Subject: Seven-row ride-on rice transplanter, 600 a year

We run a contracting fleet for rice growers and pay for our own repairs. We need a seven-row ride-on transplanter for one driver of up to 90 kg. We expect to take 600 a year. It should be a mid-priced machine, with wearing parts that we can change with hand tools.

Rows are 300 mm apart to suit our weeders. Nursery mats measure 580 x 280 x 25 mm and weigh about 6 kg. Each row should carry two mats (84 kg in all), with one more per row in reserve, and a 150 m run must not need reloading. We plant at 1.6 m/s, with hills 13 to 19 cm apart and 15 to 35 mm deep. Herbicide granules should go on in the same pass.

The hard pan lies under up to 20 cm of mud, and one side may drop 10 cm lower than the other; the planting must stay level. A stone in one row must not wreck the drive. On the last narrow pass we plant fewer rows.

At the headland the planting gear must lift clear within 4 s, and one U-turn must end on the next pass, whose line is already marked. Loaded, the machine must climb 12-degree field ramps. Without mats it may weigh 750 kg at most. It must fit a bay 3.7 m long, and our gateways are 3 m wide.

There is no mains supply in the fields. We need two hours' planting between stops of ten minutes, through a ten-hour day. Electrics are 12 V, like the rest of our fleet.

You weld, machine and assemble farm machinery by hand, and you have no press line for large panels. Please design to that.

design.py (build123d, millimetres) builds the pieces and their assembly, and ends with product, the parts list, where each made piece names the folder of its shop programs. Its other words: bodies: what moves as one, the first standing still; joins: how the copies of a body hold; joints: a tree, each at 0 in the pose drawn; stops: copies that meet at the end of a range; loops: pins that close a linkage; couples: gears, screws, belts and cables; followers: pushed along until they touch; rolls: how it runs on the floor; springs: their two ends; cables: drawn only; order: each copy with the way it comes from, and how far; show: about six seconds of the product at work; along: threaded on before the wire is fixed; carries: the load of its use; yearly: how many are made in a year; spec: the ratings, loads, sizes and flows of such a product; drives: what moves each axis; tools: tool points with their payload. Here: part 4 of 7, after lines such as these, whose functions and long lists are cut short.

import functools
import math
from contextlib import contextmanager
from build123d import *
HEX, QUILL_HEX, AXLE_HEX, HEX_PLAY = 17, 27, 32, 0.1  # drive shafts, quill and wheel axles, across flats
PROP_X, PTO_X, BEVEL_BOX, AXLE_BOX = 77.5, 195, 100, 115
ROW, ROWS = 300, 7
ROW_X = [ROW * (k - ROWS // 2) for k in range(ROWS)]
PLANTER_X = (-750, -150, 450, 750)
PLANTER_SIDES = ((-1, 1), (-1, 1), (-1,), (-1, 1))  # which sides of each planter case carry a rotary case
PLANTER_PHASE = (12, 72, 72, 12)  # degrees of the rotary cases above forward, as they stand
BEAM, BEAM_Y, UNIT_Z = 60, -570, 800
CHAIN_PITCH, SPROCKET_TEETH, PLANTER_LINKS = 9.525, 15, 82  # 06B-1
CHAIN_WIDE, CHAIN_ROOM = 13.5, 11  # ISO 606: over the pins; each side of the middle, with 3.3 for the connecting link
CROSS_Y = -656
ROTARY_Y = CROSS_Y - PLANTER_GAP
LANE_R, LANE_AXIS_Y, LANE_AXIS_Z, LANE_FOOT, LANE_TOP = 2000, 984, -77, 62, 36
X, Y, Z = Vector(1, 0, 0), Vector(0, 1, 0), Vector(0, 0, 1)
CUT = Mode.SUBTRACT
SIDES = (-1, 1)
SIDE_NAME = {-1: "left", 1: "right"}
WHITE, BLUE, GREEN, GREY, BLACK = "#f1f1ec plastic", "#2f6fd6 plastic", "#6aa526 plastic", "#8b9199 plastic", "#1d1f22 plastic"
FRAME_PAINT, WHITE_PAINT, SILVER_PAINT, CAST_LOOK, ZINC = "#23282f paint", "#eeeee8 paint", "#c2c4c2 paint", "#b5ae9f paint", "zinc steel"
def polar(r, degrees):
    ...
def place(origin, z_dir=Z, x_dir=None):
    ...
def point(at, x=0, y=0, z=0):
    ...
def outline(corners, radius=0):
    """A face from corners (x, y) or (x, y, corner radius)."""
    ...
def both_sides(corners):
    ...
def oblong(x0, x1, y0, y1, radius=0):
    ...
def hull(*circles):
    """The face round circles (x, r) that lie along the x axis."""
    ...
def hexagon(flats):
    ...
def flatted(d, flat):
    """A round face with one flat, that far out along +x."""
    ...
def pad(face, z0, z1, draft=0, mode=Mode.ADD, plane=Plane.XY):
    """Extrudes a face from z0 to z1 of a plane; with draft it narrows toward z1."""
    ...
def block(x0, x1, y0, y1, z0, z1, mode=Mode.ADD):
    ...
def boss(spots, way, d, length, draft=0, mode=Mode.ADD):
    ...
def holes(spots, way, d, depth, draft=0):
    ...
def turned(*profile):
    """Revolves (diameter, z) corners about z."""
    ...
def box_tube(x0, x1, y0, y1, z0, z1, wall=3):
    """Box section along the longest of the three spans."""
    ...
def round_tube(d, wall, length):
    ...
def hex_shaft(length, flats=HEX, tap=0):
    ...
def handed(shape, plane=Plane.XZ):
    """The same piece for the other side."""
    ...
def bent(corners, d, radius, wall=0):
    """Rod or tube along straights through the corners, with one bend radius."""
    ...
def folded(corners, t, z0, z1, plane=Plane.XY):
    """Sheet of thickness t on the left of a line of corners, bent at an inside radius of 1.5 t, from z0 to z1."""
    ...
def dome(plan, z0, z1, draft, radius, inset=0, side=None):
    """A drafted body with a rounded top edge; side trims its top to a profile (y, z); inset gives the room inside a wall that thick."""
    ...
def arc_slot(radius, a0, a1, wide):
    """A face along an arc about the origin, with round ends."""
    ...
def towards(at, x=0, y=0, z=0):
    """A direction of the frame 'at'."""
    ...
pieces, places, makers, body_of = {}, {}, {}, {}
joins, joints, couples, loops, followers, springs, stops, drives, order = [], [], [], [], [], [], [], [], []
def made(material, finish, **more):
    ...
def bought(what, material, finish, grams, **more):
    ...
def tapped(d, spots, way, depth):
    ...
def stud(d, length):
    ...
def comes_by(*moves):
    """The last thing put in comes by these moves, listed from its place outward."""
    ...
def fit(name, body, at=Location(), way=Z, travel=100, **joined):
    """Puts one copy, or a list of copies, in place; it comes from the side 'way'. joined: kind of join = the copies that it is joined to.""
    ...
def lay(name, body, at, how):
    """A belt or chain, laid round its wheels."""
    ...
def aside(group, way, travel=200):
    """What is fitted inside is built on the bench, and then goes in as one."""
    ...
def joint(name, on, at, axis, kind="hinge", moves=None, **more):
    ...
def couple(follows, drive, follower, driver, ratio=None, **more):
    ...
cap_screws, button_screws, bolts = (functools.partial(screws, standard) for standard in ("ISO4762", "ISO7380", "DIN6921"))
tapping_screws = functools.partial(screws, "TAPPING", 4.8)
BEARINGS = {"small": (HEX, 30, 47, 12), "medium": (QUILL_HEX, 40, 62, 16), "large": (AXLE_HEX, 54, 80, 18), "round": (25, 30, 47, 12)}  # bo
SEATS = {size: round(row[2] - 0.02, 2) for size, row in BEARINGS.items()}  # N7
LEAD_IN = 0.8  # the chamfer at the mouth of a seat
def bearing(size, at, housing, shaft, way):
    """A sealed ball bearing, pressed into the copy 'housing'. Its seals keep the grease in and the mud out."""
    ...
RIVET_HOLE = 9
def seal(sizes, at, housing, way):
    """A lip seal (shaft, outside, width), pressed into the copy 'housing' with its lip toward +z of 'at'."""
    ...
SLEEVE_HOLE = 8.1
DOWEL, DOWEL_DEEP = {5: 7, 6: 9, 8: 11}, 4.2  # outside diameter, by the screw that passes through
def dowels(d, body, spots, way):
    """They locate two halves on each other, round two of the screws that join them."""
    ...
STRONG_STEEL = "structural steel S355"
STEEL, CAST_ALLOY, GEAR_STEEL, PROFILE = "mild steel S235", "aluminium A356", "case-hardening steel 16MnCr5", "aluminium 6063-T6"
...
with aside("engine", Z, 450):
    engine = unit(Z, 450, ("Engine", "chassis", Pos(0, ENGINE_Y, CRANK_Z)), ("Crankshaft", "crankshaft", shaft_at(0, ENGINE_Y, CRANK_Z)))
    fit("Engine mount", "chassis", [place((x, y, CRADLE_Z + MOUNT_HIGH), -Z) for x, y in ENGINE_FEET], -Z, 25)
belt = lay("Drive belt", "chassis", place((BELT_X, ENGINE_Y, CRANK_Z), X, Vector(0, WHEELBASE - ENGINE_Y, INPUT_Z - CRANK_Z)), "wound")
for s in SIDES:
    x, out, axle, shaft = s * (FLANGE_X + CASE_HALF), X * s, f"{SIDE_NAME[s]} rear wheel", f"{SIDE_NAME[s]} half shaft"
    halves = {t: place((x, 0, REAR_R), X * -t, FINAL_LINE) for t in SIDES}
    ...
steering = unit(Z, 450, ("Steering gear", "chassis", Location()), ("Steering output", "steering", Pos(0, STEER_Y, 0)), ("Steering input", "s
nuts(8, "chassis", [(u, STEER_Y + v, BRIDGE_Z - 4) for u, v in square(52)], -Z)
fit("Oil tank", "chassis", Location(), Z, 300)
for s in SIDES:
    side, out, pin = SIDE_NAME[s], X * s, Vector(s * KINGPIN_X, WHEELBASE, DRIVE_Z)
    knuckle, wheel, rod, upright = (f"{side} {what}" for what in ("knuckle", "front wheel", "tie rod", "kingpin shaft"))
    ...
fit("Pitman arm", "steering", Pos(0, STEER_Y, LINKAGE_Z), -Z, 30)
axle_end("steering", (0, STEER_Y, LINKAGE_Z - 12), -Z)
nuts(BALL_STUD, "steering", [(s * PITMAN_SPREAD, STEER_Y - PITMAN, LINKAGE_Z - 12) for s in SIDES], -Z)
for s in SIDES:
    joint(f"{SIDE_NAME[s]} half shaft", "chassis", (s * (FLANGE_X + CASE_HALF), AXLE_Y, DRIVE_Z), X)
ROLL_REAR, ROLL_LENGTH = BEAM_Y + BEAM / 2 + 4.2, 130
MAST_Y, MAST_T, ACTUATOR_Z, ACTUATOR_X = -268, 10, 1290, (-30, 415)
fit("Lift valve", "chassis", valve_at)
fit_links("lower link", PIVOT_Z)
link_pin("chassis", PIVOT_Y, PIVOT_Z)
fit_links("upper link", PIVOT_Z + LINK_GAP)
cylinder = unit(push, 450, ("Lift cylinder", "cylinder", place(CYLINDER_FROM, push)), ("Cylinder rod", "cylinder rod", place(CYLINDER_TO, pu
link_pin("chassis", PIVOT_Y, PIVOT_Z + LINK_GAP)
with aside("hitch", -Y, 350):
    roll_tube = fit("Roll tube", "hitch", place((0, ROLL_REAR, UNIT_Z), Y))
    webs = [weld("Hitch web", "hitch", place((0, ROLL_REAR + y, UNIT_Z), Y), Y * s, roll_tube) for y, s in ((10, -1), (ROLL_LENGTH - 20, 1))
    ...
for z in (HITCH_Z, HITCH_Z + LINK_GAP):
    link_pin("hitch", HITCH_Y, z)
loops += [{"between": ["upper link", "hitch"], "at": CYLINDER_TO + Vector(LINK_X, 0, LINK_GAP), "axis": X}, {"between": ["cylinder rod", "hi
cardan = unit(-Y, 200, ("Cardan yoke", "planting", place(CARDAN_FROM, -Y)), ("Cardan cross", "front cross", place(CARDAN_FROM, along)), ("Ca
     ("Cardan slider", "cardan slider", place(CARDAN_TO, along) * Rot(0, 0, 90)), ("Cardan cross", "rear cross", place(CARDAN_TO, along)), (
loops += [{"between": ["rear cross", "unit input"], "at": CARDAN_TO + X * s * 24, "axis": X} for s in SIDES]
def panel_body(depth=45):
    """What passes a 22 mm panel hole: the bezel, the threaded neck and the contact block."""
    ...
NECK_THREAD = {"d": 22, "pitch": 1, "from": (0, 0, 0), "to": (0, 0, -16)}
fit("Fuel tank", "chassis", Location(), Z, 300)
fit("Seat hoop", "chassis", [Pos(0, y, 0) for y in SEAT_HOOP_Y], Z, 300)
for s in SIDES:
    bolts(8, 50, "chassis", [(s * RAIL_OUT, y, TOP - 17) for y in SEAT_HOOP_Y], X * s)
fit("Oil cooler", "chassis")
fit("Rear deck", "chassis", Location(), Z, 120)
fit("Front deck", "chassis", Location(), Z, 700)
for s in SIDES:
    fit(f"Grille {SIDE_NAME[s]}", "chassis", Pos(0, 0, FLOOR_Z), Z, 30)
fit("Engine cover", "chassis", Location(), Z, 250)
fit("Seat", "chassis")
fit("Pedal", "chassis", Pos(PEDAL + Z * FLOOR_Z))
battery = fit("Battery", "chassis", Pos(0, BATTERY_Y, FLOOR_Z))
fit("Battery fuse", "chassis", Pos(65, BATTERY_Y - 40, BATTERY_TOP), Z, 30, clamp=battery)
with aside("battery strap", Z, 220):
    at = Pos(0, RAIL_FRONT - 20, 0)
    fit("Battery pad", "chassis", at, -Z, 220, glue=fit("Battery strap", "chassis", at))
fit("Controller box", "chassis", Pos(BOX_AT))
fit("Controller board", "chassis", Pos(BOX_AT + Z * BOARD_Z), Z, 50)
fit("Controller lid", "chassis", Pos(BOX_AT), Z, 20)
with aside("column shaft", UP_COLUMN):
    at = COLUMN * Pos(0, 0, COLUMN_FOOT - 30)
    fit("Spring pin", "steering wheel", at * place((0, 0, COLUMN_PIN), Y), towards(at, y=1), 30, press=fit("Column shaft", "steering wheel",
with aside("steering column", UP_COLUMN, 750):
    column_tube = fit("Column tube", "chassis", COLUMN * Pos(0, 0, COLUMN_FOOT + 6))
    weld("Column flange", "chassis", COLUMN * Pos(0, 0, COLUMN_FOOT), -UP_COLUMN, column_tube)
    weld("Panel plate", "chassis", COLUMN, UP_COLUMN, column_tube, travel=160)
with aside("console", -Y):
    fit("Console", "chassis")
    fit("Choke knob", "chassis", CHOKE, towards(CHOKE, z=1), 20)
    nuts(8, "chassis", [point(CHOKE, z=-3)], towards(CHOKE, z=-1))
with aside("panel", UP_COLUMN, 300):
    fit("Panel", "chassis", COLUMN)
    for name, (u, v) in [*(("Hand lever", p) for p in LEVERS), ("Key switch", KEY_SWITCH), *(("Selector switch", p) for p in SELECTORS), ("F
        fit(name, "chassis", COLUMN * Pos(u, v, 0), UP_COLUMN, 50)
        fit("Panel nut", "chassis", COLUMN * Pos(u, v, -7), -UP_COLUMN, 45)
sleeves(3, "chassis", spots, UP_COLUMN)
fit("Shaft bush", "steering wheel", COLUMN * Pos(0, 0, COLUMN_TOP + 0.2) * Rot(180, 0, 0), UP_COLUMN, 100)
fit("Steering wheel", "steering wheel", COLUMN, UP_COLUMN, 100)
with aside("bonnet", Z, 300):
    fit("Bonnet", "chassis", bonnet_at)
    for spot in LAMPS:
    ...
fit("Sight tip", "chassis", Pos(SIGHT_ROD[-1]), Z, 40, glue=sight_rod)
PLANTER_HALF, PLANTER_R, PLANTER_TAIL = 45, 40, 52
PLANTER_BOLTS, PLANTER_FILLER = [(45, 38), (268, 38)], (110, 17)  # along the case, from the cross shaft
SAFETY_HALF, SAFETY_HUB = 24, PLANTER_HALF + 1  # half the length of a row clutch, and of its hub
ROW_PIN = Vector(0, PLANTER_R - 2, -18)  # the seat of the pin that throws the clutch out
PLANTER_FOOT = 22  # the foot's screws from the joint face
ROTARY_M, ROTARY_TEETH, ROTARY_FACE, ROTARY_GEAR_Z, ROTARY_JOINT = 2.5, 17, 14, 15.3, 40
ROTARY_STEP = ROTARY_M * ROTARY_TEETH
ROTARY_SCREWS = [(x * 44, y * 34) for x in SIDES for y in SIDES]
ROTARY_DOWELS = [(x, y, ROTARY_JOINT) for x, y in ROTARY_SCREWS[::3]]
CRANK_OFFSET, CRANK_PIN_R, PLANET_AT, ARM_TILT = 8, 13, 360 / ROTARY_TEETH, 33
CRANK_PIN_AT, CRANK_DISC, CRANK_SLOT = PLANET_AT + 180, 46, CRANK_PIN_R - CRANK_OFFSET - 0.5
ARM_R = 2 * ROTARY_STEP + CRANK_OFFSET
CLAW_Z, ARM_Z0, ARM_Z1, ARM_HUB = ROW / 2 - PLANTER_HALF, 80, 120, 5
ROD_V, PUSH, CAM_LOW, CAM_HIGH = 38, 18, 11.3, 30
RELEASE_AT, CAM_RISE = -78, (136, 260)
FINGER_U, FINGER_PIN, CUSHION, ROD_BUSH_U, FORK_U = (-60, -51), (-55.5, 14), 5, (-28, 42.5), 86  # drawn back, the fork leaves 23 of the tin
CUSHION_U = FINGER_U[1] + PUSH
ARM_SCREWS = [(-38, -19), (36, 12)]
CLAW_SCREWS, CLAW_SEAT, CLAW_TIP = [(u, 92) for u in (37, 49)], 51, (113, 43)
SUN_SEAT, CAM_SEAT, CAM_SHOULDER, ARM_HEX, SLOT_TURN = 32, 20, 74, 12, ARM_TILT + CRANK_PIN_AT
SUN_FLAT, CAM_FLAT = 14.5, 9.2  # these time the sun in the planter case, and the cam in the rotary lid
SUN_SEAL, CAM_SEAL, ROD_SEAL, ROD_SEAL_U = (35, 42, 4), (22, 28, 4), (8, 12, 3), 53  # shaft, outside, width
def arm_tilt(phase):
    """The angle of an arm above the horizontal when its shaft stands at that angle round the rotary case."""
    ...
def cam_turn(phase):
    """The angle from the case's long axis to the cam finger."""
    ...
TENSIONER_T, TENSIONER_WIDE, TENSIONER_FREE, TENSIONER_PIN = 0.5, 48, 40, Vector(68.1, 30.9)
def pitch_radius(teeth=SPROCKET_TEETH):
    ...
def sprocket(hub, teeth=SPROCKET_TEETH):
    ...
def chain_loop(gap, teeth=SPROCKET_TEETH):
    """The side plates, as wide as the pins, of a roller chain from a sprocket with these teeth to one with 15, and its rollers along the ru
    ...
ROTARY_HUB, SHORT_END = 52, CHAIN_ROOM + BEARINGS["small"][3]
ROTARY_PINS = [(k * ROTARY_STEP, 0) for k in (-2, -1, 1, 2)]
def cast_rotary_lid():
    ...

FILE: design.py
@made(CAST_ALLOY, CAST_LOOK)
def make_rotary_lid():
    with BuildPart() as part:
        add(cast_rotary_lid())
        pad(hexagon(HEX + HEX_PLAY), 20, ROTARY_HUB, mode=CUT)
        for turn in (0, 180):
            pad(Rot(0, 0, turn) * Pos(ARM_R, 0) * flatted(CAM_SEAT, CAM_FLAT), ROTARY_JOINT, CAM_SHOULDER, mode=CUT)
        holes(ROTARY_DOWELS, Z, DOWEL[5], DOWEL_DEEP)
        holes([(x, y, ROTARY_JOINT) for x, y in ROTARY_SCREWS], Z, 5.5, 6)
    return part.part


def cam_face():
    """The snail: a step at +x, a dwell that the finger clears while it lies on its cushion, a spiral of 25 degrees at most, and a dwell that holds the push rod back."""
    start, end = CAM_RISE
    rise = [polar(CAM_LOW * (CAM_HIGH / CAM_LOW) ** (k / 8 - math.sin(k * math.pi / 4) / 32), start + (end - start) * k / 8) for k in range(9)]
    return Face(Wire([Edge.make_line(polar(CAM_HIGH, 0), polar(CAM_LOW, -12)), Edge.make_three_point_arc(polar(CAM_LOW, -12), polar(CAM_LOW, 60), rise[0]),
                      Edge.make_spline(rise), Edge.make_three_point_arc(rise[-1], polar(CAM_HIGH, 300), polar(CAM_HIGH, 0))]))


@made(GEAR_STEEL, "blackened steel")
def make_cam_right():
    with BuildPart() as part:
        knurled = CAM_SEAT + 0.04  # the knurl cuts into the rotary lid
        turned((0, ROTARY_JOINT - 1), (CAM_SEAT - 1, ROTARY_JOINT - 1), (knurled, ROTARY_JOINT), (knurled, CAM_SHOULDER), (CAM_SEAL[0], CAM_SHOULDER), (CAM_SEAL[0], 98), (0, 98))
        extrude(Pos(0, 0, 98) * cam_face(), amount=10, dir=Z)
        pad(Rot(0, 0, -cam_turn(RELEASE_AT)) * oblong(CAM_FLAT, 15, -15, 15), 30, CAM_SHOULDER, mode=CUT)
        holes([(0, 0, 30)], Z, 15.06, 90)
    return part.part


@made(GEAR_STEEL, "blackened steel")
def make_cam_left():
    return handed(make_cam_right())


@made("alloy steel 42CrMo4", "steel")
def make_arm_shaft():
    with BuildPart() as part:
        turned((0, 30), (CRANK_DISC, 30), (CRANK_DISC, 38.7), (15, 38.7), (15, 108.3), (0, 108.3))
        pad(hexagon(ARM_HEX), 108.3, ARM_Z1 - 0.5)
        pad(oblong(CRANK_SLOT - 3, 30, -3.05, 3.05, 3), 30, 36, mode=CUT)  # the crank slot
        holes([(0, 0, ARM_Z1 - 0.5)], -Z, 8, 20)
    return part.part


ARM_OUTLINE = [(-69, CLAW_SEAT + 2, 6), (-69, -9, 14), (-42, -27, 10), (-18, -37, 25), (18, -39, 26), (41, -12, 26), (44, 20, 6), (57, 24, 4), (57, CLAW_SEAT + 2, 4)]
ARM_ROOM = [(-62, 47, 4), (-62, -7, 6), (-33, -8, 3), (-29, -21, 15), (-12, -34, 22), (17, -34, 22), (35, -12, 22), (33, 10, 6), (28, 22, 6), (28, 47, 4)]


@functools.cache
def cast_arm_body():
    with BuildPart() as part:
        pad(outline(ARM_OUTLINE), ARM_Z0, ARM_Z1, 1.5)
        fillet(part.edges().group_by(Axis.Z)[-1], 2.5)
        boss([(0, 0, ARM_Z1)], Z, 36, ARM_HUB, 8)
        pad(oblong(-62, 50, ROD_V - 8, ROD_V + 8, 6), ARM_Z1 - 0.5, ARM_Z1 + 2.5, 50)  # the swell over the push rod
        pad(outline(ARM_ROOM), ARM_Z0, ARM_Z1 - 5, 1.5, CUT)
        boss([(0, 0, ARM_Z1 - 2)], -Z, 23, 9.7, 2)
        pad(oblong(-64, -34, -9, 28, 2), ARM_Z1 - 4, CLAW_Z + 6.6, 1.5)  # the cam finger slides between this and the lid, and can't turn about its rod
        pad(oblong(CUSHION_U + 3, -16, 28.5, 50, 2), ARM_Z1 - 4, CLAW_Z - 10, 1.5)  # carries the rod's rear bush and the cushion
    return part.part


@made(CAST_ALLOY, CAST_LOOK)
def make_arm_body_right():
    with BuildPart() as part:
        add(cast_arm_body())
        block(-80, 70, CLAW_SEAT, 60, ARM_Z0, ARM_Z1, CUT)  # the claw's seat
        holes([(0, 0, ARM_Z1)], Z, 24, ARM_HUB)
        pad(Rot(0, 0, SLOT_TURN) * hexagon(ARM_HEX + 0.05), 108, ARM_Z1, mode=CUT)
        holes([(u, v, ARM_Z0) for u, v in ARM_SCREWS], Z, 4.5, 40)
        holes([(58, ROD_V, CLAW_Z)], -X, 10, 58 - CUSHION_U)
        holes([(ROD_SEAL_U, ROD_V, CLAW_Z)], X, ROD_SEAL[1], 5)
        holes([(CUSHION_U + CUSHION, ROD_V, CLAW_Z)], -X, 15, 45)
        holes([(u, CLAW_SEAT, z) for u, z in CLAW_SCREWS], -Y, 5, 13)
    return part.part


@made(CAST_ALLOY, CAST_LOOK)
def make_arm_body_left():
    return handed(make_arm_body_right())


@made(STEEL, ZINC)
def make_arm_lid():
    with BuildPart() as part:
        pad(outline([(u, min(v, CLAW_SEAT), r) for u, v, r in ARM_OUTLINE]), -2, 2)
        holes([(0, 0, -2)], Z, CAM_SEAL[1], 4)
        holes([(u, v, -2) for u, v in ARM_SCREWS], Z, 4, 4)
    return part.part


CLAW_STEEL = "stainless steel 420"


@made(CLAW_STEEL, "stainless steel")
def make_claw_right():
    with BuildPart() as part:
        folded([(30, CLAW_SEAT), (68, CLAW_SEAT), CLAW_TIP], 1.5, 85, CLAW_Z + 6.5)
        pad(outline([(56, 80), (56, 92), (62, CLAW_Z - 6.5), (130, CLAW_Z - 6.5), (130, 80)]), -60, -40, mode=CUT, plane=Plane.XZ)
        pad(outline([(FORK_U - 8, CLAW_Z - 2.6, 1.5), (CLAW_TIP[0] + 3, CLAW_Z - 5.6), (CLAW_TIP[0] + 3, CLAW_Z + 5.6), (FORK_U - 8, CLAW_Z + 2.6, 1.5)]), -60, -40, mode=CUT, plane=Plane.XZ)  # two tines
        for u, z in CLAW_SCREWS:  # slots, by which all claws are set to one bite
            pad(Pos(u, z) * hull((-1.5, 2.75), (1.5, 2.75)), -60, -40, mode=CUT, plane=Plane.XZ)
    return part.part


@made(CLAW_STEEL, "stainless steel")
def make_claw_left():
    return handed(make_claw_right())


ROD_HEAD = FINGER_U[0] - 2.5
ROD_PROFILE = [(0, ROD_HEAD), (11, ROD_HEAD), (11, FINGER_U[0]), (8.1, FINGER_U[0]), (8.1, FINGER_U[1]), (8, FINGER_U[1] + 1), (8, FORK_U - 0.4), (7.4, FORK_U), (6.04, FORK_U), (6.04, FORK_U + 4), (0, FORK_U + 4)]


@made("stainless steel 304", "stainless steel")
def make_push_rod():
    """Knurled under its head, by which the cam finger draws it back and stops it."""
    with BuildPart() as part:
        turned(*ROD_PROFILE)
    return part.part


@made("steel C45", "blackened steel")
def make_cam_finger():
    with BuildPart() as part:
        back, front = FINGER_U
        pad(outline([(back, 44.5, 1), (back, -2.5, 2), (-CAM_HIGH, -2.5, 2.5), (-CAM_HIGH, 2.5, 2.5), (front, 2.5, 3), (front, 44.5, 1)]), -6, 6)
        holes([(back, ROD_V, 0)], X, 8.05, 10)
        holes([(*FINGER_PIN, -6)], Z, 3.98, 12)
    return part.part


@bought("hardened dowel pin 4 m6 x 28, steel, ISO 8734", "hardened steel", "steel", 2.8)
def make_finger_pin():
    with BuildPart() as part:
        turned((0, 0), (3.2, 0), (4.012, 0.6), (4.012, 27.4), (3.2, 28), (0, 28))
    return part.part


@bought("wrapped plain bush ISO 3547 8 x 10 x 10, PTFE on bronze", "bronze", "bronze", 2)
def make_rod_bush():
    with BuildPart() as part:
        turned((8.04, 0), (9.4, 0), (10.04, 0.6), (10.04, 9.4), (9.4, 10), (8.04, 10))
    return part.part


@bought("buffer ring 9 x 15 x 5, NBR 90 Shore", "rubber NBR", "black rubber", 0.7)
def make_rod_cushion():
    with BuildPart() as part:
        round_tube(15.1, 3, CUSHION)
    return part.part


@made("stainless steel 304", "stainless steel")
def make_push_fork():
    """Its tongue runs between the claw's tines, and strips the plug off them."""
    with BuildPart() as part:
        pad(outline(both_sides([(6, -10, 2), (6, 4, 1), (2.5, 4, 0.5), (2.5, 12, 2)])), FORK_U, FORK_U + 4)
        holes([(0, 0, FORK_U)], Z, 6, 4)
    return part.part


@made("spring steel", "steel")
def make_push_spring():
    with BuildPart() as part:
        round_tube(11, 1.4, 30)
    return part.part


@made("spring steel", "steel")
def make_released_push_spring():
    """The same spring, in the arms whose rod stands out."""
    with BuildPart() as part:
        round_tube(11, 1.4, 30 + PUSH)
    return part.part


@made("aluminium 6061-T6", CAST_LOOK)
def make_spring_cap():
    with BuildPart() as part:
        turned((12, 62), (14.4, 62), (15.08, 62.6), (15.08, 69), (22, 69), (22, 94), (19, 96), (0, 96), (0, 30 - ROD_HEAD), (12, 30 - ROD_HEAD))
    return part.part


@made(STEEL, CAST_LOOK)
def make_end_plate():
    with BuildPart() as part:
        pad(oblong(-42, 42, -58, 46, 8), 0, 4)
        holes([(s * PLANTER_FOOT, -s * 22, 0) for s in SIDES], Z, 6.6, 4)
    return part.part

def fit_rotary(x, side, phase, shaft, case_half):
    """One rotary case with its five gears and two arms, on that side of the planter case at x."""
    hand, out, n = SIDE_NAME[side], X * side, len(places.get("Sun gear", [])) + 1
    base = place((x + side * PLANTER_HALF, ROTARY_Y, UNIT_Z), out, Y)
    frame = lambda r, at, turn, z=0: base * Pos(*tuple(polar(r, side * at))[:2], z) * Rot(0, 0, side * turn)
    on_arm = lambda arm, u, v, z: point(arm, u, side * v, z)
    case = frame(0, 0, phase)
    shell = fit("Rotary case", shaft, case, out, 60)
    fit("Gear pin", shaft, [case * Pos(u, v, 5) for u, v in ROTARY_PINS], out, 40, press=shell)
    seal(SUN_SEAL, case * Pos(0, 0, 14.5) * Rot(180, 0, 0), shell, out)
    ends = [(f"{n}{letter}", phase + 180 * k) for k, letter in enumerate("ab")]
    sun = fit("Sun gear", "unit", frame(0, 0, 0), out, 70, press=case_half)
    for k, (tag, at) in enumerate(ends):
        idler = fit("Idler gear", f"idler {tag}", frame(ROTARY_STEP, at, 2 * at - PLANET_AT + 180 + 180 / ROTARY_TEETH, ROTARY_GEAR_Z), out, 40)
        planet_at = frame(2 * ROTARY_STEP, at, PLANET_AT, ROTARY_GEAR_Z)
        planet = fit("Planet gear", f"planet {tag}", planet_at, out, 40)
        fit("Crank pin", f"planet {tag}", planet_at * Pos(-CRANK_PIN_R, 0, 4.3), out, 30, press=planet)
        joint(f"idler {tag}", shaft, frame(ROTARY_STEP, at, 0, 22).position, X)
        joint(f"planet {tag}", shaft, point(planet_at, z=7), X)
        couple(f"idler {tag}", shaft, idler, sun, 1)
        couple(f"planet {tag}", f"idler {tag}", planet, idler, -1)
        slot = frame(ARM_R, at, arm_tilt(at) + SLOT_TURN)
        loops.append({"between": [f"arm {tag}", f"planet {tag}"], "type": "slot", "at": point(planet_at, -CRANK_PIN_R, 0, 18), "axis": X, "along": point(slot, 1) - slot.position})
    dowels(5, shaft, [point(case, *p) for p in ROTARY_DOWELS], out)
    with aside(f"rotary lid {n}", out, 60):
        lid = fit("Rotary lid", shaft, case, out)
        for tag, at in ends:
            arm = frame(ARM_R, at, arm_tilt(at))
            seal(CAM_SEAL, arm * Pos(0, 0, ARM_Z0) * Rot(180, 0, 0), fit("Arm lid", f"arm {tag}", arm * Pos(0, 0, ARM_Z0 - 2) * Rot(90 - 90 * side, 0, 0), out, 20), out)
            fit(f"Cam {hand}", shaft, frame(ARM_R, at, at + cam_turn(RELEASE_AT)), out, 80, press=lid)
            fit("Arm shaft", f"arm {tag}", frame(ARM_R, at, arm_tilt(at) + SLOT_TURN), -out, 110)
    cap_screws(5, 20, shaft, [point(case, sx, sy, ROTARY_JOINT + 6) for sx, sy in ROTARY_SCREWS], out)
    bolts(10, 20, shaft, [point(case, z=ROTARY_HUB)], out)
    comes_by(out * 20.5, Vector(0, *tuple(polar(200, phase + 90))[:2]))
    for k, (tag, at) in enumerate(ends):
        arm, body, pusher = frame(ARM_R, at, arm_tilt(at)), f"arm {tag}", f"pusher {tag}"
        ahead, above = on_arm(arm, 1, 0, 0) - arm.position, on_arm(arm, 0, 1, 0) - arm.position
        along = lambda u, way: place(on_arm(arm, u, ROD_V, CLAW_Z), ahead * way, out)
        pushed = PUSH * ((cam_turn(at) - cam_turn(RELEASE_AT)) % 360 < CAM_RISE[1])
        with aside(body, out, 60):
            housing = fit(f"Arm body {hand}", body, arm, out)
            for u, way in zip(ROD_BUSH_U, SIDES):
                fit("Rod bush", body, along(u, 1), ahead * way, 55, press=housing)
            cushion = fit("Rod cushion", body, along(CUSHION_U, 1), -ahead, 45, press=housing)
            with aside(pusher, -out, 40):
                finger = fit("Cam finger", pusher, arm * Pos(pushed, 0, CLAW_Z) * Rot(90 - 90 * side, 0, 0))
                fit("Finger pin", pusher, place(on_arm(arm, FINGER_PIN[0] + pushed, FINGER_PIN[1], ARM_Z0 + 0.5), out), -out, 15, press=finger)
            rod = fit("Push rod", pusher, along(pushed, 1), -ahead, 200, press=finger)
            seal(ROD_SEAL, along(ROD_SEAL_U, 1), housing, ahead)
            comes_by(ahead * 75)
            fit("Push fork", pusher, along(pushed, 1) * Rot(0, 0, 90 + 90 * side), ahead, 10, press=rod)
            spring = fit("Released push spring" if pushed else "Push spring", body, along(ROD_HEAD + pushed, -1), -ahead, 45)
            fit("Spring cap", body, along(0, -1), -ahead, 40, press=housing)
            fit(f"Claw {hand}", body, arm, above, 20)
            button_screws(5, 10, body, [on_arm(arm, u, CLAW_SEAT + 1.5, z) for u, z in CLAW_SCREWS], above)
        cap_screws(4, 45, body, [on_arm(arm, u, v, ARM_Z1) for u, v in ARM_SCREWS], out)
        bolts(8, 16, body, [point(arm, z=ARM_Z1)], out)
        joint(body, shaft, point(arm, z=70), X)
        joint(pusher, body, on_arm(arm, 42, ROD_V, CLAW_Z), ahead, "slide", range=[-pushed, PUSH - pushed])
        stops.append({"joint": pusher, "at": PUSH - pushed, "between": [finger, cushion]})
        followers.append({"joint": pusher, "between": [finger, f"Cam {hand}-{len(places[f'Cam {hand}']) - 1 + k}"], "toward": 1})
        springs.append({"copy": spring, "from": [pusher, on_arm(arm, ROD_HEAD + pushed, ROD_V, CLAW_Z)], "to": [body, on_arm(arm, ROD_HEAD - 30, ROD_V, CLAW_Z)]})
    guide = FOOT * place((x + side * ROW / 2, PLUG_GUIDE_S, PLUG_GUIDE_N), -Y)
    fit("Plug guide", "unit", guide)
    comes_by(towards(FOOT, z=-50 if phase < 45 else -20), out * 60, Z * -15, Y * -500)  # from underneath, where a claw stands between its cheeks
    button_screws(4, 10, "unit", [point(guide, s * PLUG_GUIDE_SCREW, 0, 2.5) for s in SIDES], towards(FOOT, y=-1))


def beam_screws(x, apart):
    """Four screws that go in through the beam's front wall and clamp its rear wall."""
    cap_screws(8, 16, "unit", [(x + s * apart, BEAM_Y - BEAM / 2 + 4, UNIT_Z + t * 16) for s in SIDES for t in SIDES], Y)
    comes_by(Y * 80)


def fit_planter_case(k):
    x, shaft, phase = PLANTER_X[k], f"planter {k + 1}", PLANTER_PHASE[k]
    front, rear = place((x, CROSS_Y, UNIT_Z), X, Y), place((x, ROTARY_Y, UNIT_Z), X, Y) * Rot(0, 0, phase)
    half, halves = {s: place((x, CROSS_Y, UNIT_Z), X * -s, -Y) for s in SIDES}, {}

    def fit_half(s):
        halves[s] = fit("Planter case half", "unit", half[s], X * s)
        for size, at, body, gap in (("round", front, "cross shaft", SAFETY_HALF), ("small", rear, shaft, CHAIN_ROOM)):
            bearing(size, at * Pos(0, 0, (gap + 6) * s - 6), halves[s], body, X * -s)

    with aside(f"planter case {k + 1}", -Y, 200):
        fit_half(-1)
        wheels = [fit("Safety sprocket", "cross shaft", front, X), fit("Sprocket", shaft, rear, X)]
        chain = lay("Planter chain", "unit", half[-1], "opened")
        fit("Tensioner pin", "unit", half[-1] * Pos(TENSIONER_PIN - Z * 0.2), X)
        fit("Chain tensioner", "unit", half[-1], X)
        dowels(6, "unit", [point(half[1], *p) for p in dowel_spots(PLANTER_BOLTS)], X)
        with aside(f"planter case {k + 1} right half", X, 60):
            fit_half(1)
        for s in SIDES:
            case_screws(half[s], PLANTER_BOLTS, PLANTER_FILLER, X * s, "unit", PLANTER_HALF)
            seal(SHAFT_SEALS["round"], half[s] * Pos(0, 0, -PLANTER_HALF), halves[s], X * s)
        fit("Filler plug", "unit", place(point(half[-1], *ROW_PIN), -Z), -Z, 20)
    beam_screws(x, PLANTER_FOOT)
    fit("Row clutch pin", "unit", place(point(half[1], *ROW_PIN)), Z, 20)
    joint(shaft, "unit", rear.position, X)
    couple(shaft, "cross shaft", wheels[1], wheels[0], belt=chain)
    return halves


def fit_rotaries(k, halves):
    x, shaft, phase = PLANTER_X[k], f"planter {k + 1}", PLANTER_PHASE[k]
    start = place((x - PLANTER_HALF - ROTARY_HUB, ROTARY_Y, UNIT_Z), X, Y) * Rot(0, 0, phase)
    fit("Rotary shaft" if len(PLANTER_SIDES[k]) == 2 else "Short rotary shaft", shaft, start, -X, 150)
    if len(PLANTER_SIDES[k]) == 1:
        bolts(10, 20, shaft, [(x + SHORT_END, ROTARY_Y, UNIT_Z)], X)
        comes_by(X * 50, Y * -200)
        fit("Blanking plug", "unit", place((x + PLANTER_HALF, ROTARY_Y, UNIT_Z), X, Y), X, 15, press=halves[1])
    for side in PLANTER_SIDES[k]:
        fit_rotary(x, side, phase, shaft, halves[side])


# ------------------------------------------------------------------ frame of the planting unit, feed screw, levelling rotor and floats
def lane(slope, n=0, x=0):
    """The frame on the carrier's floor where it has that slope, n above it: y runs up the slope, z out of the floor."""
    return Pos(x, LANE_AXIS_Y, LANE_AXIS_Z) * Rot(slope, 0, 0) * Pos(0, 0, LANE_R + n)


def side_view(p):
    return p.Y, p.Z


FOOT_RAIL, MIDDLE_RAIL, TOP_RAIL = 61, 46, 37  # slopes at the carrier's three rails
FOOT, HEAD = lane(FOOT_RAIL), lane(TOP_RAIL)
TUBE_S, TUBE_N = (-17, 13), (-63, -43)  # the slider tubes under the foot and top rails
SLIDER_X, GUIDE_SCREW_X = (-800, 0, 800), (-680, -380, 100, 380, 680)
BEAM_HALF, BEAM_TOP, GUIDE_HALF = 1000, UNIT_Z + BEAM / 2, 1200
STAY_X, STAY_FROM, STAY_TO = (293, 780), Vector(0, BEAM_Y + 5, BEAM_TOP), point(HEAD, 0, TUBE_S[0], TUBE_N[0])
STAY = place(STAY_FROM, STAY_TO - STAY_FROM)
ROTOR, DRUM, ROTOR_TEETH, ROTOR_HUB, ROTOR_SPACER, ROTOR_HOUSING = Vector(0, -598, 681), 253.5, 21, CHAIN_ROOM + 6, 4, 56  # its blades run 1.6 times as fast as the ground
PLATE_X = (ROTOR_HUB + DRUM + ROTOR_SPACER + 6, ROTOR_HUB + 3 * (DRUM + ROTOR_SPACER + 6))
SHIELD_X, SHIELD_HALF, SHIELD_SCREWS, SHIELD_Z = 560, 320, (-280, 0, 280), -17
DEPTH_END, DEPTH_LEVER_X, DEPTH_PIN_FREE = PLATE_X[1] + 12, (-PLATE_X[0] - 11.2, PLATE_X[1] + 3.2), 15.5
DEPTH_SHAFT, DEPTH_D, FLOAT_PIVOT, FLOAT_Z = Vector(0, -735, 730), 30, Vector(0, -900, 701), 641
# The handle, in reach from the rear deck, is pinned to one of five holes in its gate: depths from 10 to 40
DEPTH_LEVER, DEPTH_STEP, DEPTH_STOP_R = 47, 2.6, 42
HANDLE_X, HANDLE_AT, DEPTH_PIN_R = STAY_X[0] + 21.5, 38, 450
DEPTH_RANGE, FLOAT_RANGE, FLOAT_STOP, FLOAT_HANG = (-2 * DEPTH_STEP, 2 * DEPTH_STEP), (0, 16), 45, -5  # a float's sole is level in the middle of its range
BITE_SPACER = 5
FEED, NUT_X, FEED_BEARING_X, FEED_SPACER = point(FOOT, 0, 41, -100), -410, (-593.7, -249), 8  # a trip cam stands on each side of the left bearing
CAM_WIDTH, CAM_REACH, CAM_NOSE, FEED_STACK = 10, 35, 10, BEARINGS["small"][3] / 2 + FEED_SPACER
FEED_BRACKET_X, FEED_CHAIN_X = [x - 3 for x in FEED_BEARING_X], FEED_BEARING_X[1] + FEED_STACK + ROTOR_HUB
FEED_ENDS = (FEED_BEARING_X[0] - FEED_STACK - CAM_WIDTH, FEED_CHAIN_X + ROTOR_HUB)
FEED_FOOT = 34  # from a bracket's back to its bolts
PICKS = 26  # plugs from each row of a mat
MARKER_X, MARKER_TILT, MARKER_BEND, JUNCTION_X, JUNCTION_SCREW = 935, 27, Vector(0, BEAM_Y + BEAM / 2, BEAM_TOP + 6), -100, 32
MARKER_FACE = Pos(MARKER_BEND) * Rot(-90 - MARKER_TILT, 0, 0) * Pos(0, -58, 0)  # the motor's seat: its axis points forward and down
BEAM_NUTS = [(x + FEED_FOOT, s * 13, BEAM / 2) for x in FEED_BRACKET_X for s in SIDES]
SHIELD_NUTS = [(s * SHIELD_X + x, BEAM / 2, SHIELD_Z) for s in SIDES for x in SHIELD_SCREWS]
SLIDER_NUTS, GUIDE_NUTS = [(x + s * 30, 0, TUBE_N[1]) for x in SLIDER_X for s in SIDES], [(x, TUBE_S[0], sum(TUBE_N) / 2) for x in GUIDE_SCREW_X]
MARKER_SCREWS = [polar(30, a) for a in (45, 135, 225, 315)]
GUARD = [(850, 0, 0), (1230, 0, 0), (1230, -260, 0), (1195, -345, 0)]


@made(STEEL, WHITE_PAINT)
def make_beam():
    with BuildPart() as part:
        box_tube(-BEAM_HALF, BEAM_HALF, -BEAM / 2, BEAM / 2, -BEAM / 2, BEAM / 2, 4)
        for wall, d in ((-1, 9), (1, 15)):
            holes([(x + s * apart, wall * BEAM / 2, t * 16) for x, apart in [*((x, PLANTER_FOOT) for x in PLANTER_X), (PTO_X, 28)] for s in SIDES for t in SIDES], Y * -wall, d, 4)
        holes([(PTO_X, -BEAM / 2, 0)], Y, 24, BEAM)
        holes([(0, -BEAM / 2, 0)], Y, 40, BEAM)
        holes(BEAM_NUTS, -Z, RIVET_HOLE, 4)
        holes(SHIELD_NUTS, -Y, RIVET_HOLE, 4)
        holes([(JUNCTION_X + s * JUNCTION_SCREW, 0, BEAM / 2) for s in SIDES], -Z, 4, 4)
    return part.part


@made(STRONG_STEEL, "steel")
def make_roll_spindle():
    with BuildPart() as part:
        end = ROLL_LENGTH + 4.4
        turned((0, -BEAM), (38, -BEAM), (39.9, 1 - BEAM), (39.9, 0), (54, 0), (54, 4), (40, 4), (40, end - 1), (38, end), (0, end))
        holes([(0, 0, end)], -Z, 12, 30)
    return part.part


def on_depth(x, r, angle=0):
    """A place round the depth shaft, at an angle from its levers."""
    return DEPTH_SHAFT + Vector(x, *tuple(polar(r, DEPTH_LEVER + angle))[:2])


@made(STEEL, WHITE_PAINT)
def make_frame_plate():
    with BuildPart() as part:
        seat = [side_view(point(FOOT, 0, s, n)) for s, n in ((TUBE_S[0], TUBE_N[0]), (5, TUBE_N[0]), (5, -112))]
        pad(outline([*seat, (-612, seat[2][1], 5), (-606, BEAM_TOP - 6), (BEAM_Y - BEAM / 2, BEAM_TOP - 6), (BEAM_Y - BEAM / 2, UNIT_Z - BEAM / 2), (-546, UNIT_Z - BEAM / 2), (-564, 644, 32), (-632, 644, 32), (-646, 738, 15), (-692, 738, 15), (-716, 705, 20), (-762, 705, 22), (-762, 760, 30)]), -3, 3, plane=Plane.YZ)
        for centre, d in ((Vector(0, CROSS_Y, UNIT_Z), 30), (ROTOR, ROTOR_HOUSING + 0.2), (DEPTH_SHAFT, DEPTH_D + 0.5)):
            holes([centre - X * 3], X, d, 6)
        holes([DEPTH_SHAFT + Vector(-3, y, z) for y, z in DEPTH_SENSOR_SCREWS], X, 5, 6)
        pad(Pos(*side_view(DEPTH_SHAFT)) * arc_slot(DEPTH_STOP_R, *(DEPTH_LEVER + a for a in DEPTH_RANGE), 10.3), -3, 3, mode=CUT, plane=Plane.YZ)
    return part.part


@made(STEEL, WHITE_PAINT)
def make_slider_tube():
    with BuildPart() as part:
        box_tube(-860, 860, *TUBE_S, *TUBE_N)
        holes(SLIDER_NUTS, -Z, RIVET_HOLE, 3)
        holes(GUIDE_NUTS, Y, RIVET_HOLE, 3)
    return part.part


@made(STEEL, WHITE_PAINT)
def make_stay():
    with BuildPart() as part:
        length = (STAY_TO - STAY_FROM).length
        box_tube(-15, 15, -15, 15, -20, length + 20, 2)
        for z, way in ((0, Z), (length, -towards(HEAD, y=1))):
            split(bisect_by=Plane((0, 0, z), z_dir=towards(STAY.inverse(), *way)))
    return part.part


@made(STEEL, WHITE_PAINT)
def make_lug():
    with BuildPart() as part:
        pad(outline([(-15, -15, 14), (28, -15), (28, 15), (-15, 15, 14)]), 0, MAST_T)
        holes([(0, 0, 0)], Z, 10, MAST_T)
    return part.part


@made(STEEL, WHITE_PAINT)
def make_marker_bracket():
    with BuildPart() as part:
        folded([side_view(p) for p in (point(MARKER_FACE, y=-45), MARKER_BEND, MARKER_BEND - Z * 58)], 6, -40, 40, Plane.YZ)
        pad(outline([(-40, 130), (-40, -40, 25), (40, -40, 25), (40, 130)]), -5, 40, mode=Mode.INTERSECT, plane=Plane(MARKER_FACE))
        for spots, d in (([(0, 0, 0)], 20), (MARKER_SCREWS, 6.6)):
            holes([point(MARKER_FACE, *p) for p in spots], towards(MARKER_FACE, z=1), d, 6)
    return part.part


@made(STRONG_STEEL, WHITE_PAINT)
def make_rail_guard():
    with BuildPart() as part:
        bent(GUARD, 22, 55, 2)
    return part.part


# For a field's last, narrow pass each lever stops one planter case, which leaves any number of rows; the mats of idle lanes go back on the racks
ROW_LEVERS, LEVER_PLATE = [(-235 + 50 * k, 105) for k in range(len(PLANTER_X))], HEAD * place((0, TUBE_S[0], 0), Y)


@made(STEEL, WHITE_PAINT)
def make_row_lever_plate():
    with BuildPart() as part:
        (x0, y), (x1, _) = ROW_LEVERS[0], ROW_LEVERS[-1]
        pad(oblong(x0 - 25, x1 + 25, 7 - TUBE_N[1], y + 25, 6), -4, 0)
        holes(ROW_LEVERS, -Z, 22.3, 4)
    return part.part


@bought("cable lever 22 mm, two detents, stroke 12, with sealed Bowden cable", "steel and PA6", BLACK, 140, threads=[{**NECK_THREAD, "male": True}])
def make_row_lever():
    with BuildPart() as part:
        panel_body(30)
        pad(oblong(-12, 12, 5, 26, 9), -8, 8, plane=Plane.YZ)
        turned((0, 20), (7, 20), (7, 60), (16, 66), (18, 92), (12, 98), (0, 98))
    return part.part


@made("acetal (POM)", "#e8e6dc plastic")
def make_slider():
    with BuildPart() as part:
        pad(outline(both_sides([(12, TUBE_N[1]), (12, -33.3), (5.7, -33.3), (5.7, -29.8), (10, -29.8), (10, -25)])), -50, 50, plane=Plane.YZ)
        holes([(s * 30, 0, -25) for s in SIDES], -Z, SLEEVE_HOLE, 18)
    return part.part


GATE, GATE_S, GATE_N, NOTCH, NOTCH_N = 16, -30, -4, 100, -42
LIP = [(-53.5, 5), (-43, 26)]  # it leans as the claw's path does, 13 behind it: the plug is as thick at its roots as on top
PLUG_GUIDE_S, PLUG_GUIDE_N, PLUG_GUIDE_SCREW = TUBE_S[0] - BITE_SPACER - 8, -17, 18


@made("acetal (POM)", BLACK)
def make_plug_guide():
    """Two cheeks under a gate, which keep the plug in the claw on its way down."""
    with BuildPart() as part:
        for s in SIDES:
            pad(Pos(s * (GATE / 2 + 1.5), 0) * oblong(-1.5, 1.5, -22, 7), 0, 59, 0.6)
        split(bisect_by=Plane((0, 7, 44), z_dir=(0, -0.6, -0.8)))
        pad(oblong(-24, 24, -23, 7.7, 3), 0, 2.5, 1)
        holes([(s * PLUG_GUIDE_SCREW, 0, 0) for s in SIDES], Z, 4.5, 2.5)
    return part.part


@made(PROFILE, "aluminium")
def make_guide_rail():
    with BuildPart() as part:
        web = TUBE_S[0] - BITE_SPACER
        pad(outline([(web, TUBE_N[0]), (web, -5), (-34, -5), (-34, 5), *LIP, (LIP[1][0] - 3.4, 26), (LIP[0][0] - 5.4, 1, 5), (-38, 1), (-38, -9), (PLUG_GUIDE_S, -9), (PLUG_GUIDE_S, -24), (web - 4, -24), (web - 4, TUBE_N[0])]), -GUIDE_HALF, GUIDE_HALF, plane=Plane.YZ)
        for x in ROW_X:  # the gates that the claws pass
            block(x - GATE / 2, x + GATE / 2, -70, GATE_S, GATE_N, 30, CUT)
        holes([(x + s * PLUG_GUIDE_SCREW, PLUG_GUIDE_S, PLUG_GUIDE_N) for x in ROW_X for s in SIDES], Y, 4, 8)
        for x in PLANTER_X:  # room for the planter cases, at the deepest bite
            block(x - NOTCH / 2, x + NOTCH / 2, web - 4, web, TUBE_N[0], NOTCH_N, CUT)
        holes([(x, web, sum(TUBE_N) / 2) for x in GUIDE_SCREW_X], -Y, 6.6, 4)
    return part.part


@bought("slotted spacer 6.4 x 18 x 5", "aluminium", "aluminium", 3)
def make_bite_spacer():
    with BuildPart() as part:
        round_tube(18, 5.8, BITE_SPACER)
        block(-2.9, 2.9, 0, 9, 0, BITE_SPACER, CUT)
    return part.part


CROSS_SHAFT_END = PLANTER_X[-1] + SAFETY_HUB


@made(SHAFT_STEEL, "steel")
def make_cross_shaft():
    with BuildPart() as part:
        hex_shaft(2 * CROSS_SHAFT_END, tap=10)
    return part.part


def hex_bush(flats, d, length, flange):
    turned((0, -flange), (d + 7, -flange), (d + 7, 0), (d, 0), (d, length), (0, length))
    pad(hexagon(flats + HEX_PLAY), -flange, length, mode=CUT)


@bought("flanged plain bush, hexagon bore 17 x 28 x 6, acetal", "acetal", BLACK, 5)
def make_shaft_bush():
    with BuildPart() as part:
        hex_bush(HEX, 27.8, 6.1, 1.9)
    return part.part


FEED_SCREW = "self-reversing lead screw 25, stroke 264 in 13 turns, with slide block and follower"
NUT_HOLES = [(s * 10, -22, 0) for s in SIDES]


@bought(FEED_SCREW, "steel", "blackened steel", 1450, threads=[t for x, s in zip(FEED_ENDS, SIDES) for t in tapped(10, [(0, 0, x - 0.5 * s)], Z * -s, 24)])
def make_feed_screw():
    with BuildPart() as part:
        pad(hexagon(HEX), FEED_ENDS[0] + 0.5, FEED_ENDS[1] - 0.5)  # its end bolts clamp cams, bearings and sprocket against its shoulders
        for x, s in zip(FEED_ENDS, SIDES):
            holes([(0, 0, x)], Z * -s, 10, 24.5)
        shoulders = FEED_BEARING_X[0] + FEED_STACK + CAM_WIDTH, FEED_BEARING_X[1] - FEED_STACK + FEED_SPACER
        boss([(0, 0, shoulders[0])], Z, 25, shoulders[1] - shoulders[0])  # its two crossing grooves are inside the bought unit
    return part.part


@bought(FEED_SCREW, "bronze", "bronze", 400, threads=tapped(6, NUT_HOLES, Y, 9))
def make_feed_nut():
    with BuildPart() as part:
        pad(oblong(-22, 22, -22, 22, 4), -18, 18, plane=Plane.YZ)
        holes([(-18, 0, 0)], X, 25.05, 36)
        holes(NUT_HOLES, Y, 6, 9)
    return part.part

@made(STRONG_STEEL, WHITE_PAINT)
def make_feed_bracket():
    with BuildPart() as part:
        y, z, front, rear = FEED.Y - BEAM_Y, FEED.Z - BEAM_TOP, 24, -24
        folded([(0, 30), (0, 0), (FEED_FOOT + 14, 0)], 6, -front, -rear, Plane.XZ)
        pad(outline([(front, 20), (front, 42, 8), (y + 12, z + 35, 34), (y - 35, z + 35, 34), (y - 35, z - 35, 34), (y + 15, z - 35, 30), (y + 35, 20, 6)]), 0, 6, plane=Plane.YZ)
        holes([(0, y, z)], X, ROTOR_HOUSING + 0.2, 6)
        holes([(FEED_FOOT, s * 13, 0) for s in SIDES], Z, 6.6, 6)
    return part.part


@made(SHAFT_STEEL, "blackened steel")
def make_trip_cam():
    with BuildPart() as part:
        pad(hull((0, 17), (CAM_REACH, CAM_NOSE)), 0, CAM_WIDTH)
        pad(hexagon(HEX + 0.2), 0, CAM_WIDTH, mode=CUT)
    return part.part


@made(STEEL, ZINC)
def make_feed_spacer():
    with BuildPart() as part:
        round_tube(28, 4, FEED_SPACER)
    return part.part


CROSS_SHAFT = Vector(0, CROSS_Y, UNIT_Z)
FEED_GAP, FEED_DRIVE = (FEED - CROSS_SHAFT).length, place(CROSS_SHAFT + X * FEED_CHAIN_X, X, FEED - CROSS_SHAFT)
FEED_CASE_EARS = [(x, s * 39) for x in (4, FEED_GAP + 4) for s in SIDES]


@bought("roller chain 06B-1, simplex, 32 pitches", "steel", "grey steel", 108)
def make_feed_chain():
    with BuildPart() as part:
        chain_loop(FEED_GAP)
    return part.part


ROTOR_GAP = (ROTOR - CROSS_SHAFT).length  # 0.6 less than its chain, for slack
ROTOR_DRIVE = place(CROSS_SHAFT, X, ROTOR - CROSS_SHAFT)
ROTOR_SEAL, CHAIN_SEAL_Z, CHAIN_CASE_EARS = (30, 37, 4), CHAIN_ROOM + 1.5, [(-48, 0), (ROTOR_GAP + 39, 0), (92, -42), (92, 42)]


@bought("roller chain 06B-1, simplex, 46 pitches", "steel", "grey steel", 175)
def make_rotor_chain():
    with BuildPart() as part:
        chain_loop(ROTOR_GAP, ROTOR_TEETH)
    return part.part


@bought("sprocket 06B-1, 21 teeth, hardened, hexagon bore 17, hub ground 30", "steel", "steel", 230)
def make_rotor_drive_sprocket():
    with BuildPart() as part:
        sprocket(ROTOR_HUB, ROTOR_TEETH)
    return part.part


@bought("sprocket 06B-1, 15 teeth, hardened, hexagon bore 17, hub ground 30", "steel", "steel", 130)
def make_rotor_sprocket():
    with BuildPart() as part:
        sprocket(ROTOR_HUB)
    return part.part


def chain_case_plan(wall, gap=ROTOR_GAP, teeth=ROTOR_TEETH):
    return hull((0, pitch_radius(teeth) + 5.6 + wall), (gap, pitch_radius() + 5.6 + wall))


def chain_case(ears, gap, teeth):
    """Two such halves, packed with grease, keep mud and fingers off a chain."""
    shafts = lambda z: [(x, 0, z) for x in (0, gap)]
    pad(chain_case_plan(2.5, gap, teeth), 0, CHAIN_ROOM + 2.5, 1)
    boss([(x, y, 0) for x, y in ears], Z, 22, 3, 1)
    boss(shafts(CHAIN_SEAL_Z + 0.2), Z, ROTOR_SEAL[1] + 5, ROTOR_SEAL[2] - 0.2, 1)
    pad(chain_case_plan(0, gap, teeth), 0, CHAIN_ROOM, 1, CUT)
    holes(shafts(0), Z, 31.5, ROTOR_HUB)
    holes(shafts(CHAIN_SEAL_Z), Z, *ROTOR_SEAL[1:])
    holes([(x, y, 0) for x, y in ears], Z, 5.5, 3)


@made("PP-GF30", BLACK)
def make_chain_case_half():
    with BuildPart() as part:
        chain_case(CHAIN_CASE_EARS, ROTOR_GAP, ROTOR_TEETH)
    return part.part


@made("PP-GF30", BLACK)
def make_feed_case_half():
    with BuildPart() as part:
        chain_case(FEED_CASE_EARS, FEED_GAP, SPROCKET_TEETH)
    return part.part


CHAIN_TAB = point(ROTOR_DRIVE, *CHAIN_CASE_EARS[-1], 3)


@made(STEEL, WHITE_PAINT)
def make_chain_case_tab():
    with BuildPart() as part:
        top = UNIT_Z - BEAM / 2 - CHAIN_TAB.Z
        pad(outline([(-6, -6, 5.5), (16, -6, 5.5), (24, top), (-6, top)]), 0, 3)
        holes([(0, 0, 0)], Z, 5.5, 3)
    return part.part


FEED_TAB = point(FEED_DRIVE, *FEED_CASE_EARS[0], -6)


@made(STEEL, WHITE_PAINT)
def make_feed_case_tab():
    with BuildPart() as part:
        foot = BEAM_Y - BEAM / 2 - FEED_TAB.Y
        pad(outline([(-6, -9, 5), (foot, -14), (foot, 14), (-6, 9, 5)]), 0, 3)
        holes([(0, 0, 0)], Z, 5.5, 3)
    return part.part


@made(STEEL, WHITE_PAINT)
def make_rotor_housing():
    with BuildPart() as part:
        seat = SEATS["small"]
        turned((42, -8), (ROTOR_HOUSING, -8), (ROTOR_HOUSING, 7), (seat + 2 * LEAD_IN, 7), (seat, 7 - LEAD_IN), (seat, -6), (42, -6))
    return part.part


@made(STEEL, ZINC)
def make_rotor_spacer():
    with BuildPart() as part:
        round_tube(28, 4, ROTOR_SPACER)
    return part.part


@made("aluminium 5052-H32", "#4d4f52 paint")
def make_mud_shield():
    with BuildPart() as part:
        folded([(0, 9), (0, -16), (26, -42), (26, -92)], 1.5, -SHIELD_HALF, SHIELD_HALF, Plane.YZ)
        holes([(x, 0, 0) for x in SHIELD_SCREWS], Y, 6.6, 1.5)
    return part.part


ROTOR_END = PLATE_X[1] + 6 + ROTOR_SPACER + DRUM


@made("steel C45", "steel")
def make_rotor_shaft():
    with BuildPart() as part:
        hex_shaft(2 * ROTOR_END, tap=10)
    return part.part


@made(PROFILE, "#4d4f52 paint")
def make_rotor_drum():
    with BuildPart() as part:
        blade = [(11.5, -1.2), (66, -1.2), (66, 11), (63.6, 11), (63.6, 1.2), (11.5, 1.2)]
        pad(outline([Vector(c).rotate(Axis.Z, 30 + 60 * k) for k in range(6) for c in (*blade, tuple(polar(13.4, 30)))]), -DRUM / 2, DRUM / 2)
        pad(hexagon(HEX + 0.2), -DRUM, DRUM, mode=CUT)
    return part.part


@made(STRONG_STEEL, WHITE_PAINT)
def make_depth_shaft():
    with BuildPart() as part:
        round_tube(DEPTH_D, 3, 2 * DEPTH_END)
    return part.part


@made(STEEL, WHITE_PAINT)
def make_depth_lever():
    with BuildPart() as part:
        pad(outline([(0, -22), (DEPTH_STOP_R + 12, -12, 8), (DEPTH_STOP_R + 12, 12, 8), (0, 22)]), 0, 8)
        holes([(0, 0, 0)], Z, DEPTH_D + 0.1, 8)
        holes([(DEPTH_STOP_R, 0, 0)], Z, 6, 8)
    return part.part


@made(STRONG_STEEL, WHITE_PAINT)
def make_depth_handle():
    """Cranked over the cross shaft and the beam."""
    with BuildPart() as part:
        pad(outline([(10, -19), (117, 46, 20), (DEPTH_PIN_R - 20, -10, 60), (DEPTH_PIN_R + 120, -10, 9), (DEPTH_PIN_R + 120, 10, 9), (DEPTH_PIN_R - 15, 10, 60), (113, 76, 45), (-10, 19)]), 0, 8)
        holes([(0, 0, 0)], Z, DEPTH_D + 0.1, 8)
        holes([(DEPTH_PIN_R, 0, 0)], Z, 8.3, 8)
    return part.part


@made(STEEL, WHITE_PAINT)
def make_depth_gate():
    with BuildPart() as part:
        pad(outline([(DEPTH_PIN_R - 16, -56), (DEPTH_PIN_R + 14, -56), (DEPTH_PIN_R + 14, 82), (DEPTH_PIN_R - 80, 48)], 8), -6.5, -0.5)
        holes([polar(DEPTH_PIN_R, k * DEPTH_STEP) for k in range(-2, 3)], -Z, 8.3, 7)
    return part.part


@bought("ball lock pin 8 x 15, T handle, stainless, 28 kN double shear", "stainless steel", "stainless steel", 24)
def make_depth_pin():
    with BuildPart() as part:
        turned((0, -23), (7, -23), (8, -22), (8, 0), (12, 0), (12, 2.5), (0, 2.5))  # drawn with its balls in
        pad(oblong(-20, 20, -7.5, 7.5, 7), 2.5, 17.5)
        boss([(0, 0, 17.5)], Z, 8, 4)
    return part.part


def star_knob(d, stud, length):
    """DIN 6336: seven lobes; its hub seats at z = 0."""
    turned((0, -length), (stud, -length), (stud, 0), (0.42 * d, 0), (0.42 * d, 0.3 * d), (0.9 * d, 0.36 * d), (d, 0.44 * d), (d, 0.56 * d), (0.85 * d, 0.64 * d), (0, 0.64 * d))
    holes([polar(0.56 * d, 360 * k / 7) + Z for k in range(7)], Z, 0.3 * d, d)


FLOAT_ARM = FLOAT_PIVOT - DEPTH_SHAFT
# A spring presses each float's nose through the water onto the mud with 4 N m, against 1.8 of buoyancy
FLOAT_EYE, ARM_EYE, FLOAT_WIRE = Vector(2, 6, 27), Vector(-4, 132, 44), 2  # its ends, from the float's pivot: at the edges of the bracket's horn and of the arm's
FLOAT_SPRING = (point(Rot(FLOAT_HANG, 0, 0), *FLOAT_EYE), ARM_EYE)


@made(STEEL, WHITE_PAINT)
def make_float_arm():
    with BuildPart() as part:
        y, z = side_view(FLOAT_ARM)
        horn, top = y + ARM_EYE.Y + 0.9, z + ARM_EYE.Z + 7
        pad(outline([(22, 0, 2), (horn + 13, 0), (horn + 13, top, 4), (horn, top, 4), (horn, 0, 4), (y + FLOAT_STOP, z + 14, 30), (y - 14, z + 14, 12), (y - 14, z - 14, 12), (y + FLOAT_STOP + 14, z - 14, 30), (22, -25, 14)]), -4, 4, plane=Plane.YZ)
        holes([(-4, 0, 0)], X, DEPTH_D + 0.1, 8)
        holes([(-4, y + d, z) for d in (0, FLOAT_STOP)], X, 8, 8)
        holes([FLOAT_ARM + ARM_EYE + Y * 6], X, 5, 8)
    return part.part


@bought("pan head shoulder screw DIN 923 M8, shoulder 11 x 4.2", "steel", ZINC, 12, threads=stud(8, 8))
def make_pivot_screw():
    with BuildPart() as part:
        turned((0, -8), (8, -8), (8, 0), (11, 0), (11, 4.2), (16, 4.2), (16, 8), (0, 8))
        block(-8, 8, -1, 1, 6, 8, CUT)
    return part.part


FLOAT_HIGH, FLOAT_DECK, FLOAT_WALL, FLOAT_SCREWS = 24, 10, 3, [(24, y) for y in (-5, 50)]
FLOAT_TOP = FLOAT_Z + FLOAT_HIGH - FLOAT_PIVOT.Z
FLOAT_WING, SHORT_WING = 185, 108  # a wing smooths the row beside its planter case, and the wheels' ruts
FLOAT_SOLE = [(-125, -20), (236, -20), (236, 5), (150, 22, 200), (-125, 7.5)]  # below the parting line; it sweeps up at the nose


def float_body(inset, right=FLOAT_WING):
    """A narrow tail between the claws, and wings ahead of them."""
    half = lambda wing: [(42, -115, 28), (42, -30, 40), (80, 15, 40), (80, 134, 12), (wing, 134, 12), (wing, 226, 45)]
    plan = outline(half(right) + [(-x, y, r) for x, y, r in half(FLOAT_WING)[::-1]])
    with BuildPart(mode=Mode.PRIVATE) as body:
        add(dome(plan, 0, 30, 3, 5, inset, outline(FLOAT_SOLE)))
        mirror(about=Plane.XY, mode=Mode.REPLACE)
        add(dome(plan, 0, FLOAT_DECK, 3, 5, inset))
    return body.part


def float_hull(right):
    add(float_body(0, right))
    add(float_body(FLOAT_WALL, right), mode=CUT)
    holes([(x, y, FLOAT_DECK) for x, y in FLOAT_SCREWS], -Z, 7, FLOAT_WALL)


@made("HDPE", "#6b6358 plastic")
def make_float():
    with BuildPart() as part:
        float_hull(FLOAT_WING)
    return part.part


@made("HDPE", "#6b6358 plastic")
def make_one_row_float():
    with BuildPart() as part:
        float_hull(SHORT_WING)
    return part.part


@bought("closed-end rivet nut M5, stainless, flush head with seal, grip 2 to 4", "stainless steel", "stainless steel", 2.5, threads=tapped(5, [(0, 0, -2.5)], -Z, 9))
def make_sealed_rivet_nut():
    with BuildPart() as part:
        turned((5.6, 0), (7, 0), (7, -14), (0, -14), (0, -12), (5, -12), (5, -2.5), (5.6, -2.5))  # drawn before it is set
    return part.part


@made(STEEL, ZINC)
def make_float_bracket():
    with BuildPart() as part:
        horn, top = FLOAT_EYE.Y - 1.4, FLOAT_EYE.Z + 7
        folded([(0, top), (0, FLOAT_TOP), (36, FLOAT_TOP)], 4, -FLOAT_STOP - 18, 16, Plane.XZ)
        pad(oblong(horn, 100, 16, 100, 6), 0, 4, mode=CUT, plane=Plane.YZ)
        holes([(0, horn - 6, FLOAT_EYE.Z)], X, 4, 4)
        holes([(0, 0, 0)], X, 11.2, 4)
        pad(arc_slot(FLOAT_STOP, -FLOAT_HANG - FLOAT_RANGE[1], -FLOAT_HANG, 11.2), 0, 4, mode=CUT, plane=Plane.YZ)
        holes([(x, y, FLOAT_TOP) for x, y in FLOAT_SCREWS], Z, 5.5, 4)
    return part.part


@made("stainless steel 304", "stainless steel")
def make_float_spring():
    with BuildPart() as part:
        round_tube(12, FLOAT_WIRE, round((FLOAT_SPRING[1] - FLOAT_SPRING[0]).length, 1))
    return part.part


ACTUATOR = "electric linear actuator 12 V 36 W, 800 N, 20 mm/s, stroke 150, with potentiometer"
# The actuator rolls the unit through two opposed springs, 13 N/mm together, so the floats can follow the mud: at the roll stops, 51 off its middle, they give 680 N
SWIVEL, SWIVEL_ENDS, ROLL_SPRING, ROLL_GIVE, ROLL_WIRE, ROLL_COIL, SPRING_SEAT = 32, (-38, 26), 130, 51, 4.5, 40, 2
SPRING_REACH = SWIVEL / 2 + ROLL_SPRING + 2 * SPRING_SEAT + 5  # from the swivel's middle, over a spring, its seats and its washer


@bought(ACTUATOR, "aluminium", "black paint", 850)
def make_roll_actuator():
    with BuildPart() as part:
        pad(oblong(-11, 11, -11, 30, 10), -7.8, 7.8, plane=Plane.XZ)
        holes([(0, -8, 0)], Y, 12.1, 16)
        pad(oblong(-20, 58, -20, 20, 19), 20, 52)
        boss([(0, 0, 52)], Z, 33, 160)
        boss([(38, 0, 52)], Z, 38, 70)
        holes([(0, 0, 30)], Z, 20, 190)
    return part.part


@bought(ACTUATOR, "stainless steel", "chrome", 330, threads=tapped(12, [(0, 0, 0)], Z, 24))
def make_actuator_rod():
    with BuildPart() as part:
        turned((12, 0), (20, 0), (20, 180), (0, 180), (0, 24), (12, 24))
    return part.part


@made("stainless steel 304", "stainless steel")
def make_spring_rod():
    with BuildPart() as part:
        round_tube(20, 3, 2 * SPRING_REACH - 10)
    return part.part


@made("spring steel", ZINC)
def make_roll_spring():
    with BuildPart() as part:
        round_tube(ROLL_COIL, ROLL_WIRE, ROLL_SPRING)
    return part.part


@made("stainless steel 304", "stainless steel")
def make_spring_seat():
    with BuildPart() as part:
        pilot = ROLL_COIL - 2 * ROLL_WIRE - 0.6
        turned((20.5, -SPRING_SEAT), (ROLL_COIL, -SPRING_SEAT), (ROLL_COIL, 0), (pilot, 0), (pilot, 8), (20.5, 8))
    return part.part


@made(STEEL, ZINC)
def make_rod_washer():
    """No wider than the springs, so that it passes the stay when they give."""
    with BuildPart() as part:
        boss([(0, 0, 0)], Z, ROLL_COIL, 5)
        holes([(0, 0, 0)], Z, 13, 5)
    return part.part


@made("aluminium 6061-T6", "aluminium")
def make_swivel():
    with BuildPart() as part:
        block(-SWIVEL / 2, SWIVEL / 2, *SWIVEL_ENDS, -SWIVEL / 2, SWIVEL / 2)
        holes([(-SWIVEL / 2, 0, 0)], X, 20.5, SWIVEL)
        for y, s in zip(SWIVEL_ENDS, SIDES):
            holes([(0, y, 0)], Y * -s, 8, 12.5)
    return part.part


@made(STEEL, WHITE_PAINT)
def make_swivel_fork():
    with BuildPart() as part:
        rear, front = SWIVEL_ENDS[0] - 0.1, SWIVEL_ENDS[1] + 0.1
        folded([(rear, -12), (rear, 26), (front, 26), (front, -12)], 4, STAY_X[0] + 15 - ACTUATOR_X[1], 16, Plane.YZ)
        holes([(0, rear - 4, 0)], Y, 11.2, front - rear + 8)
    return part.part
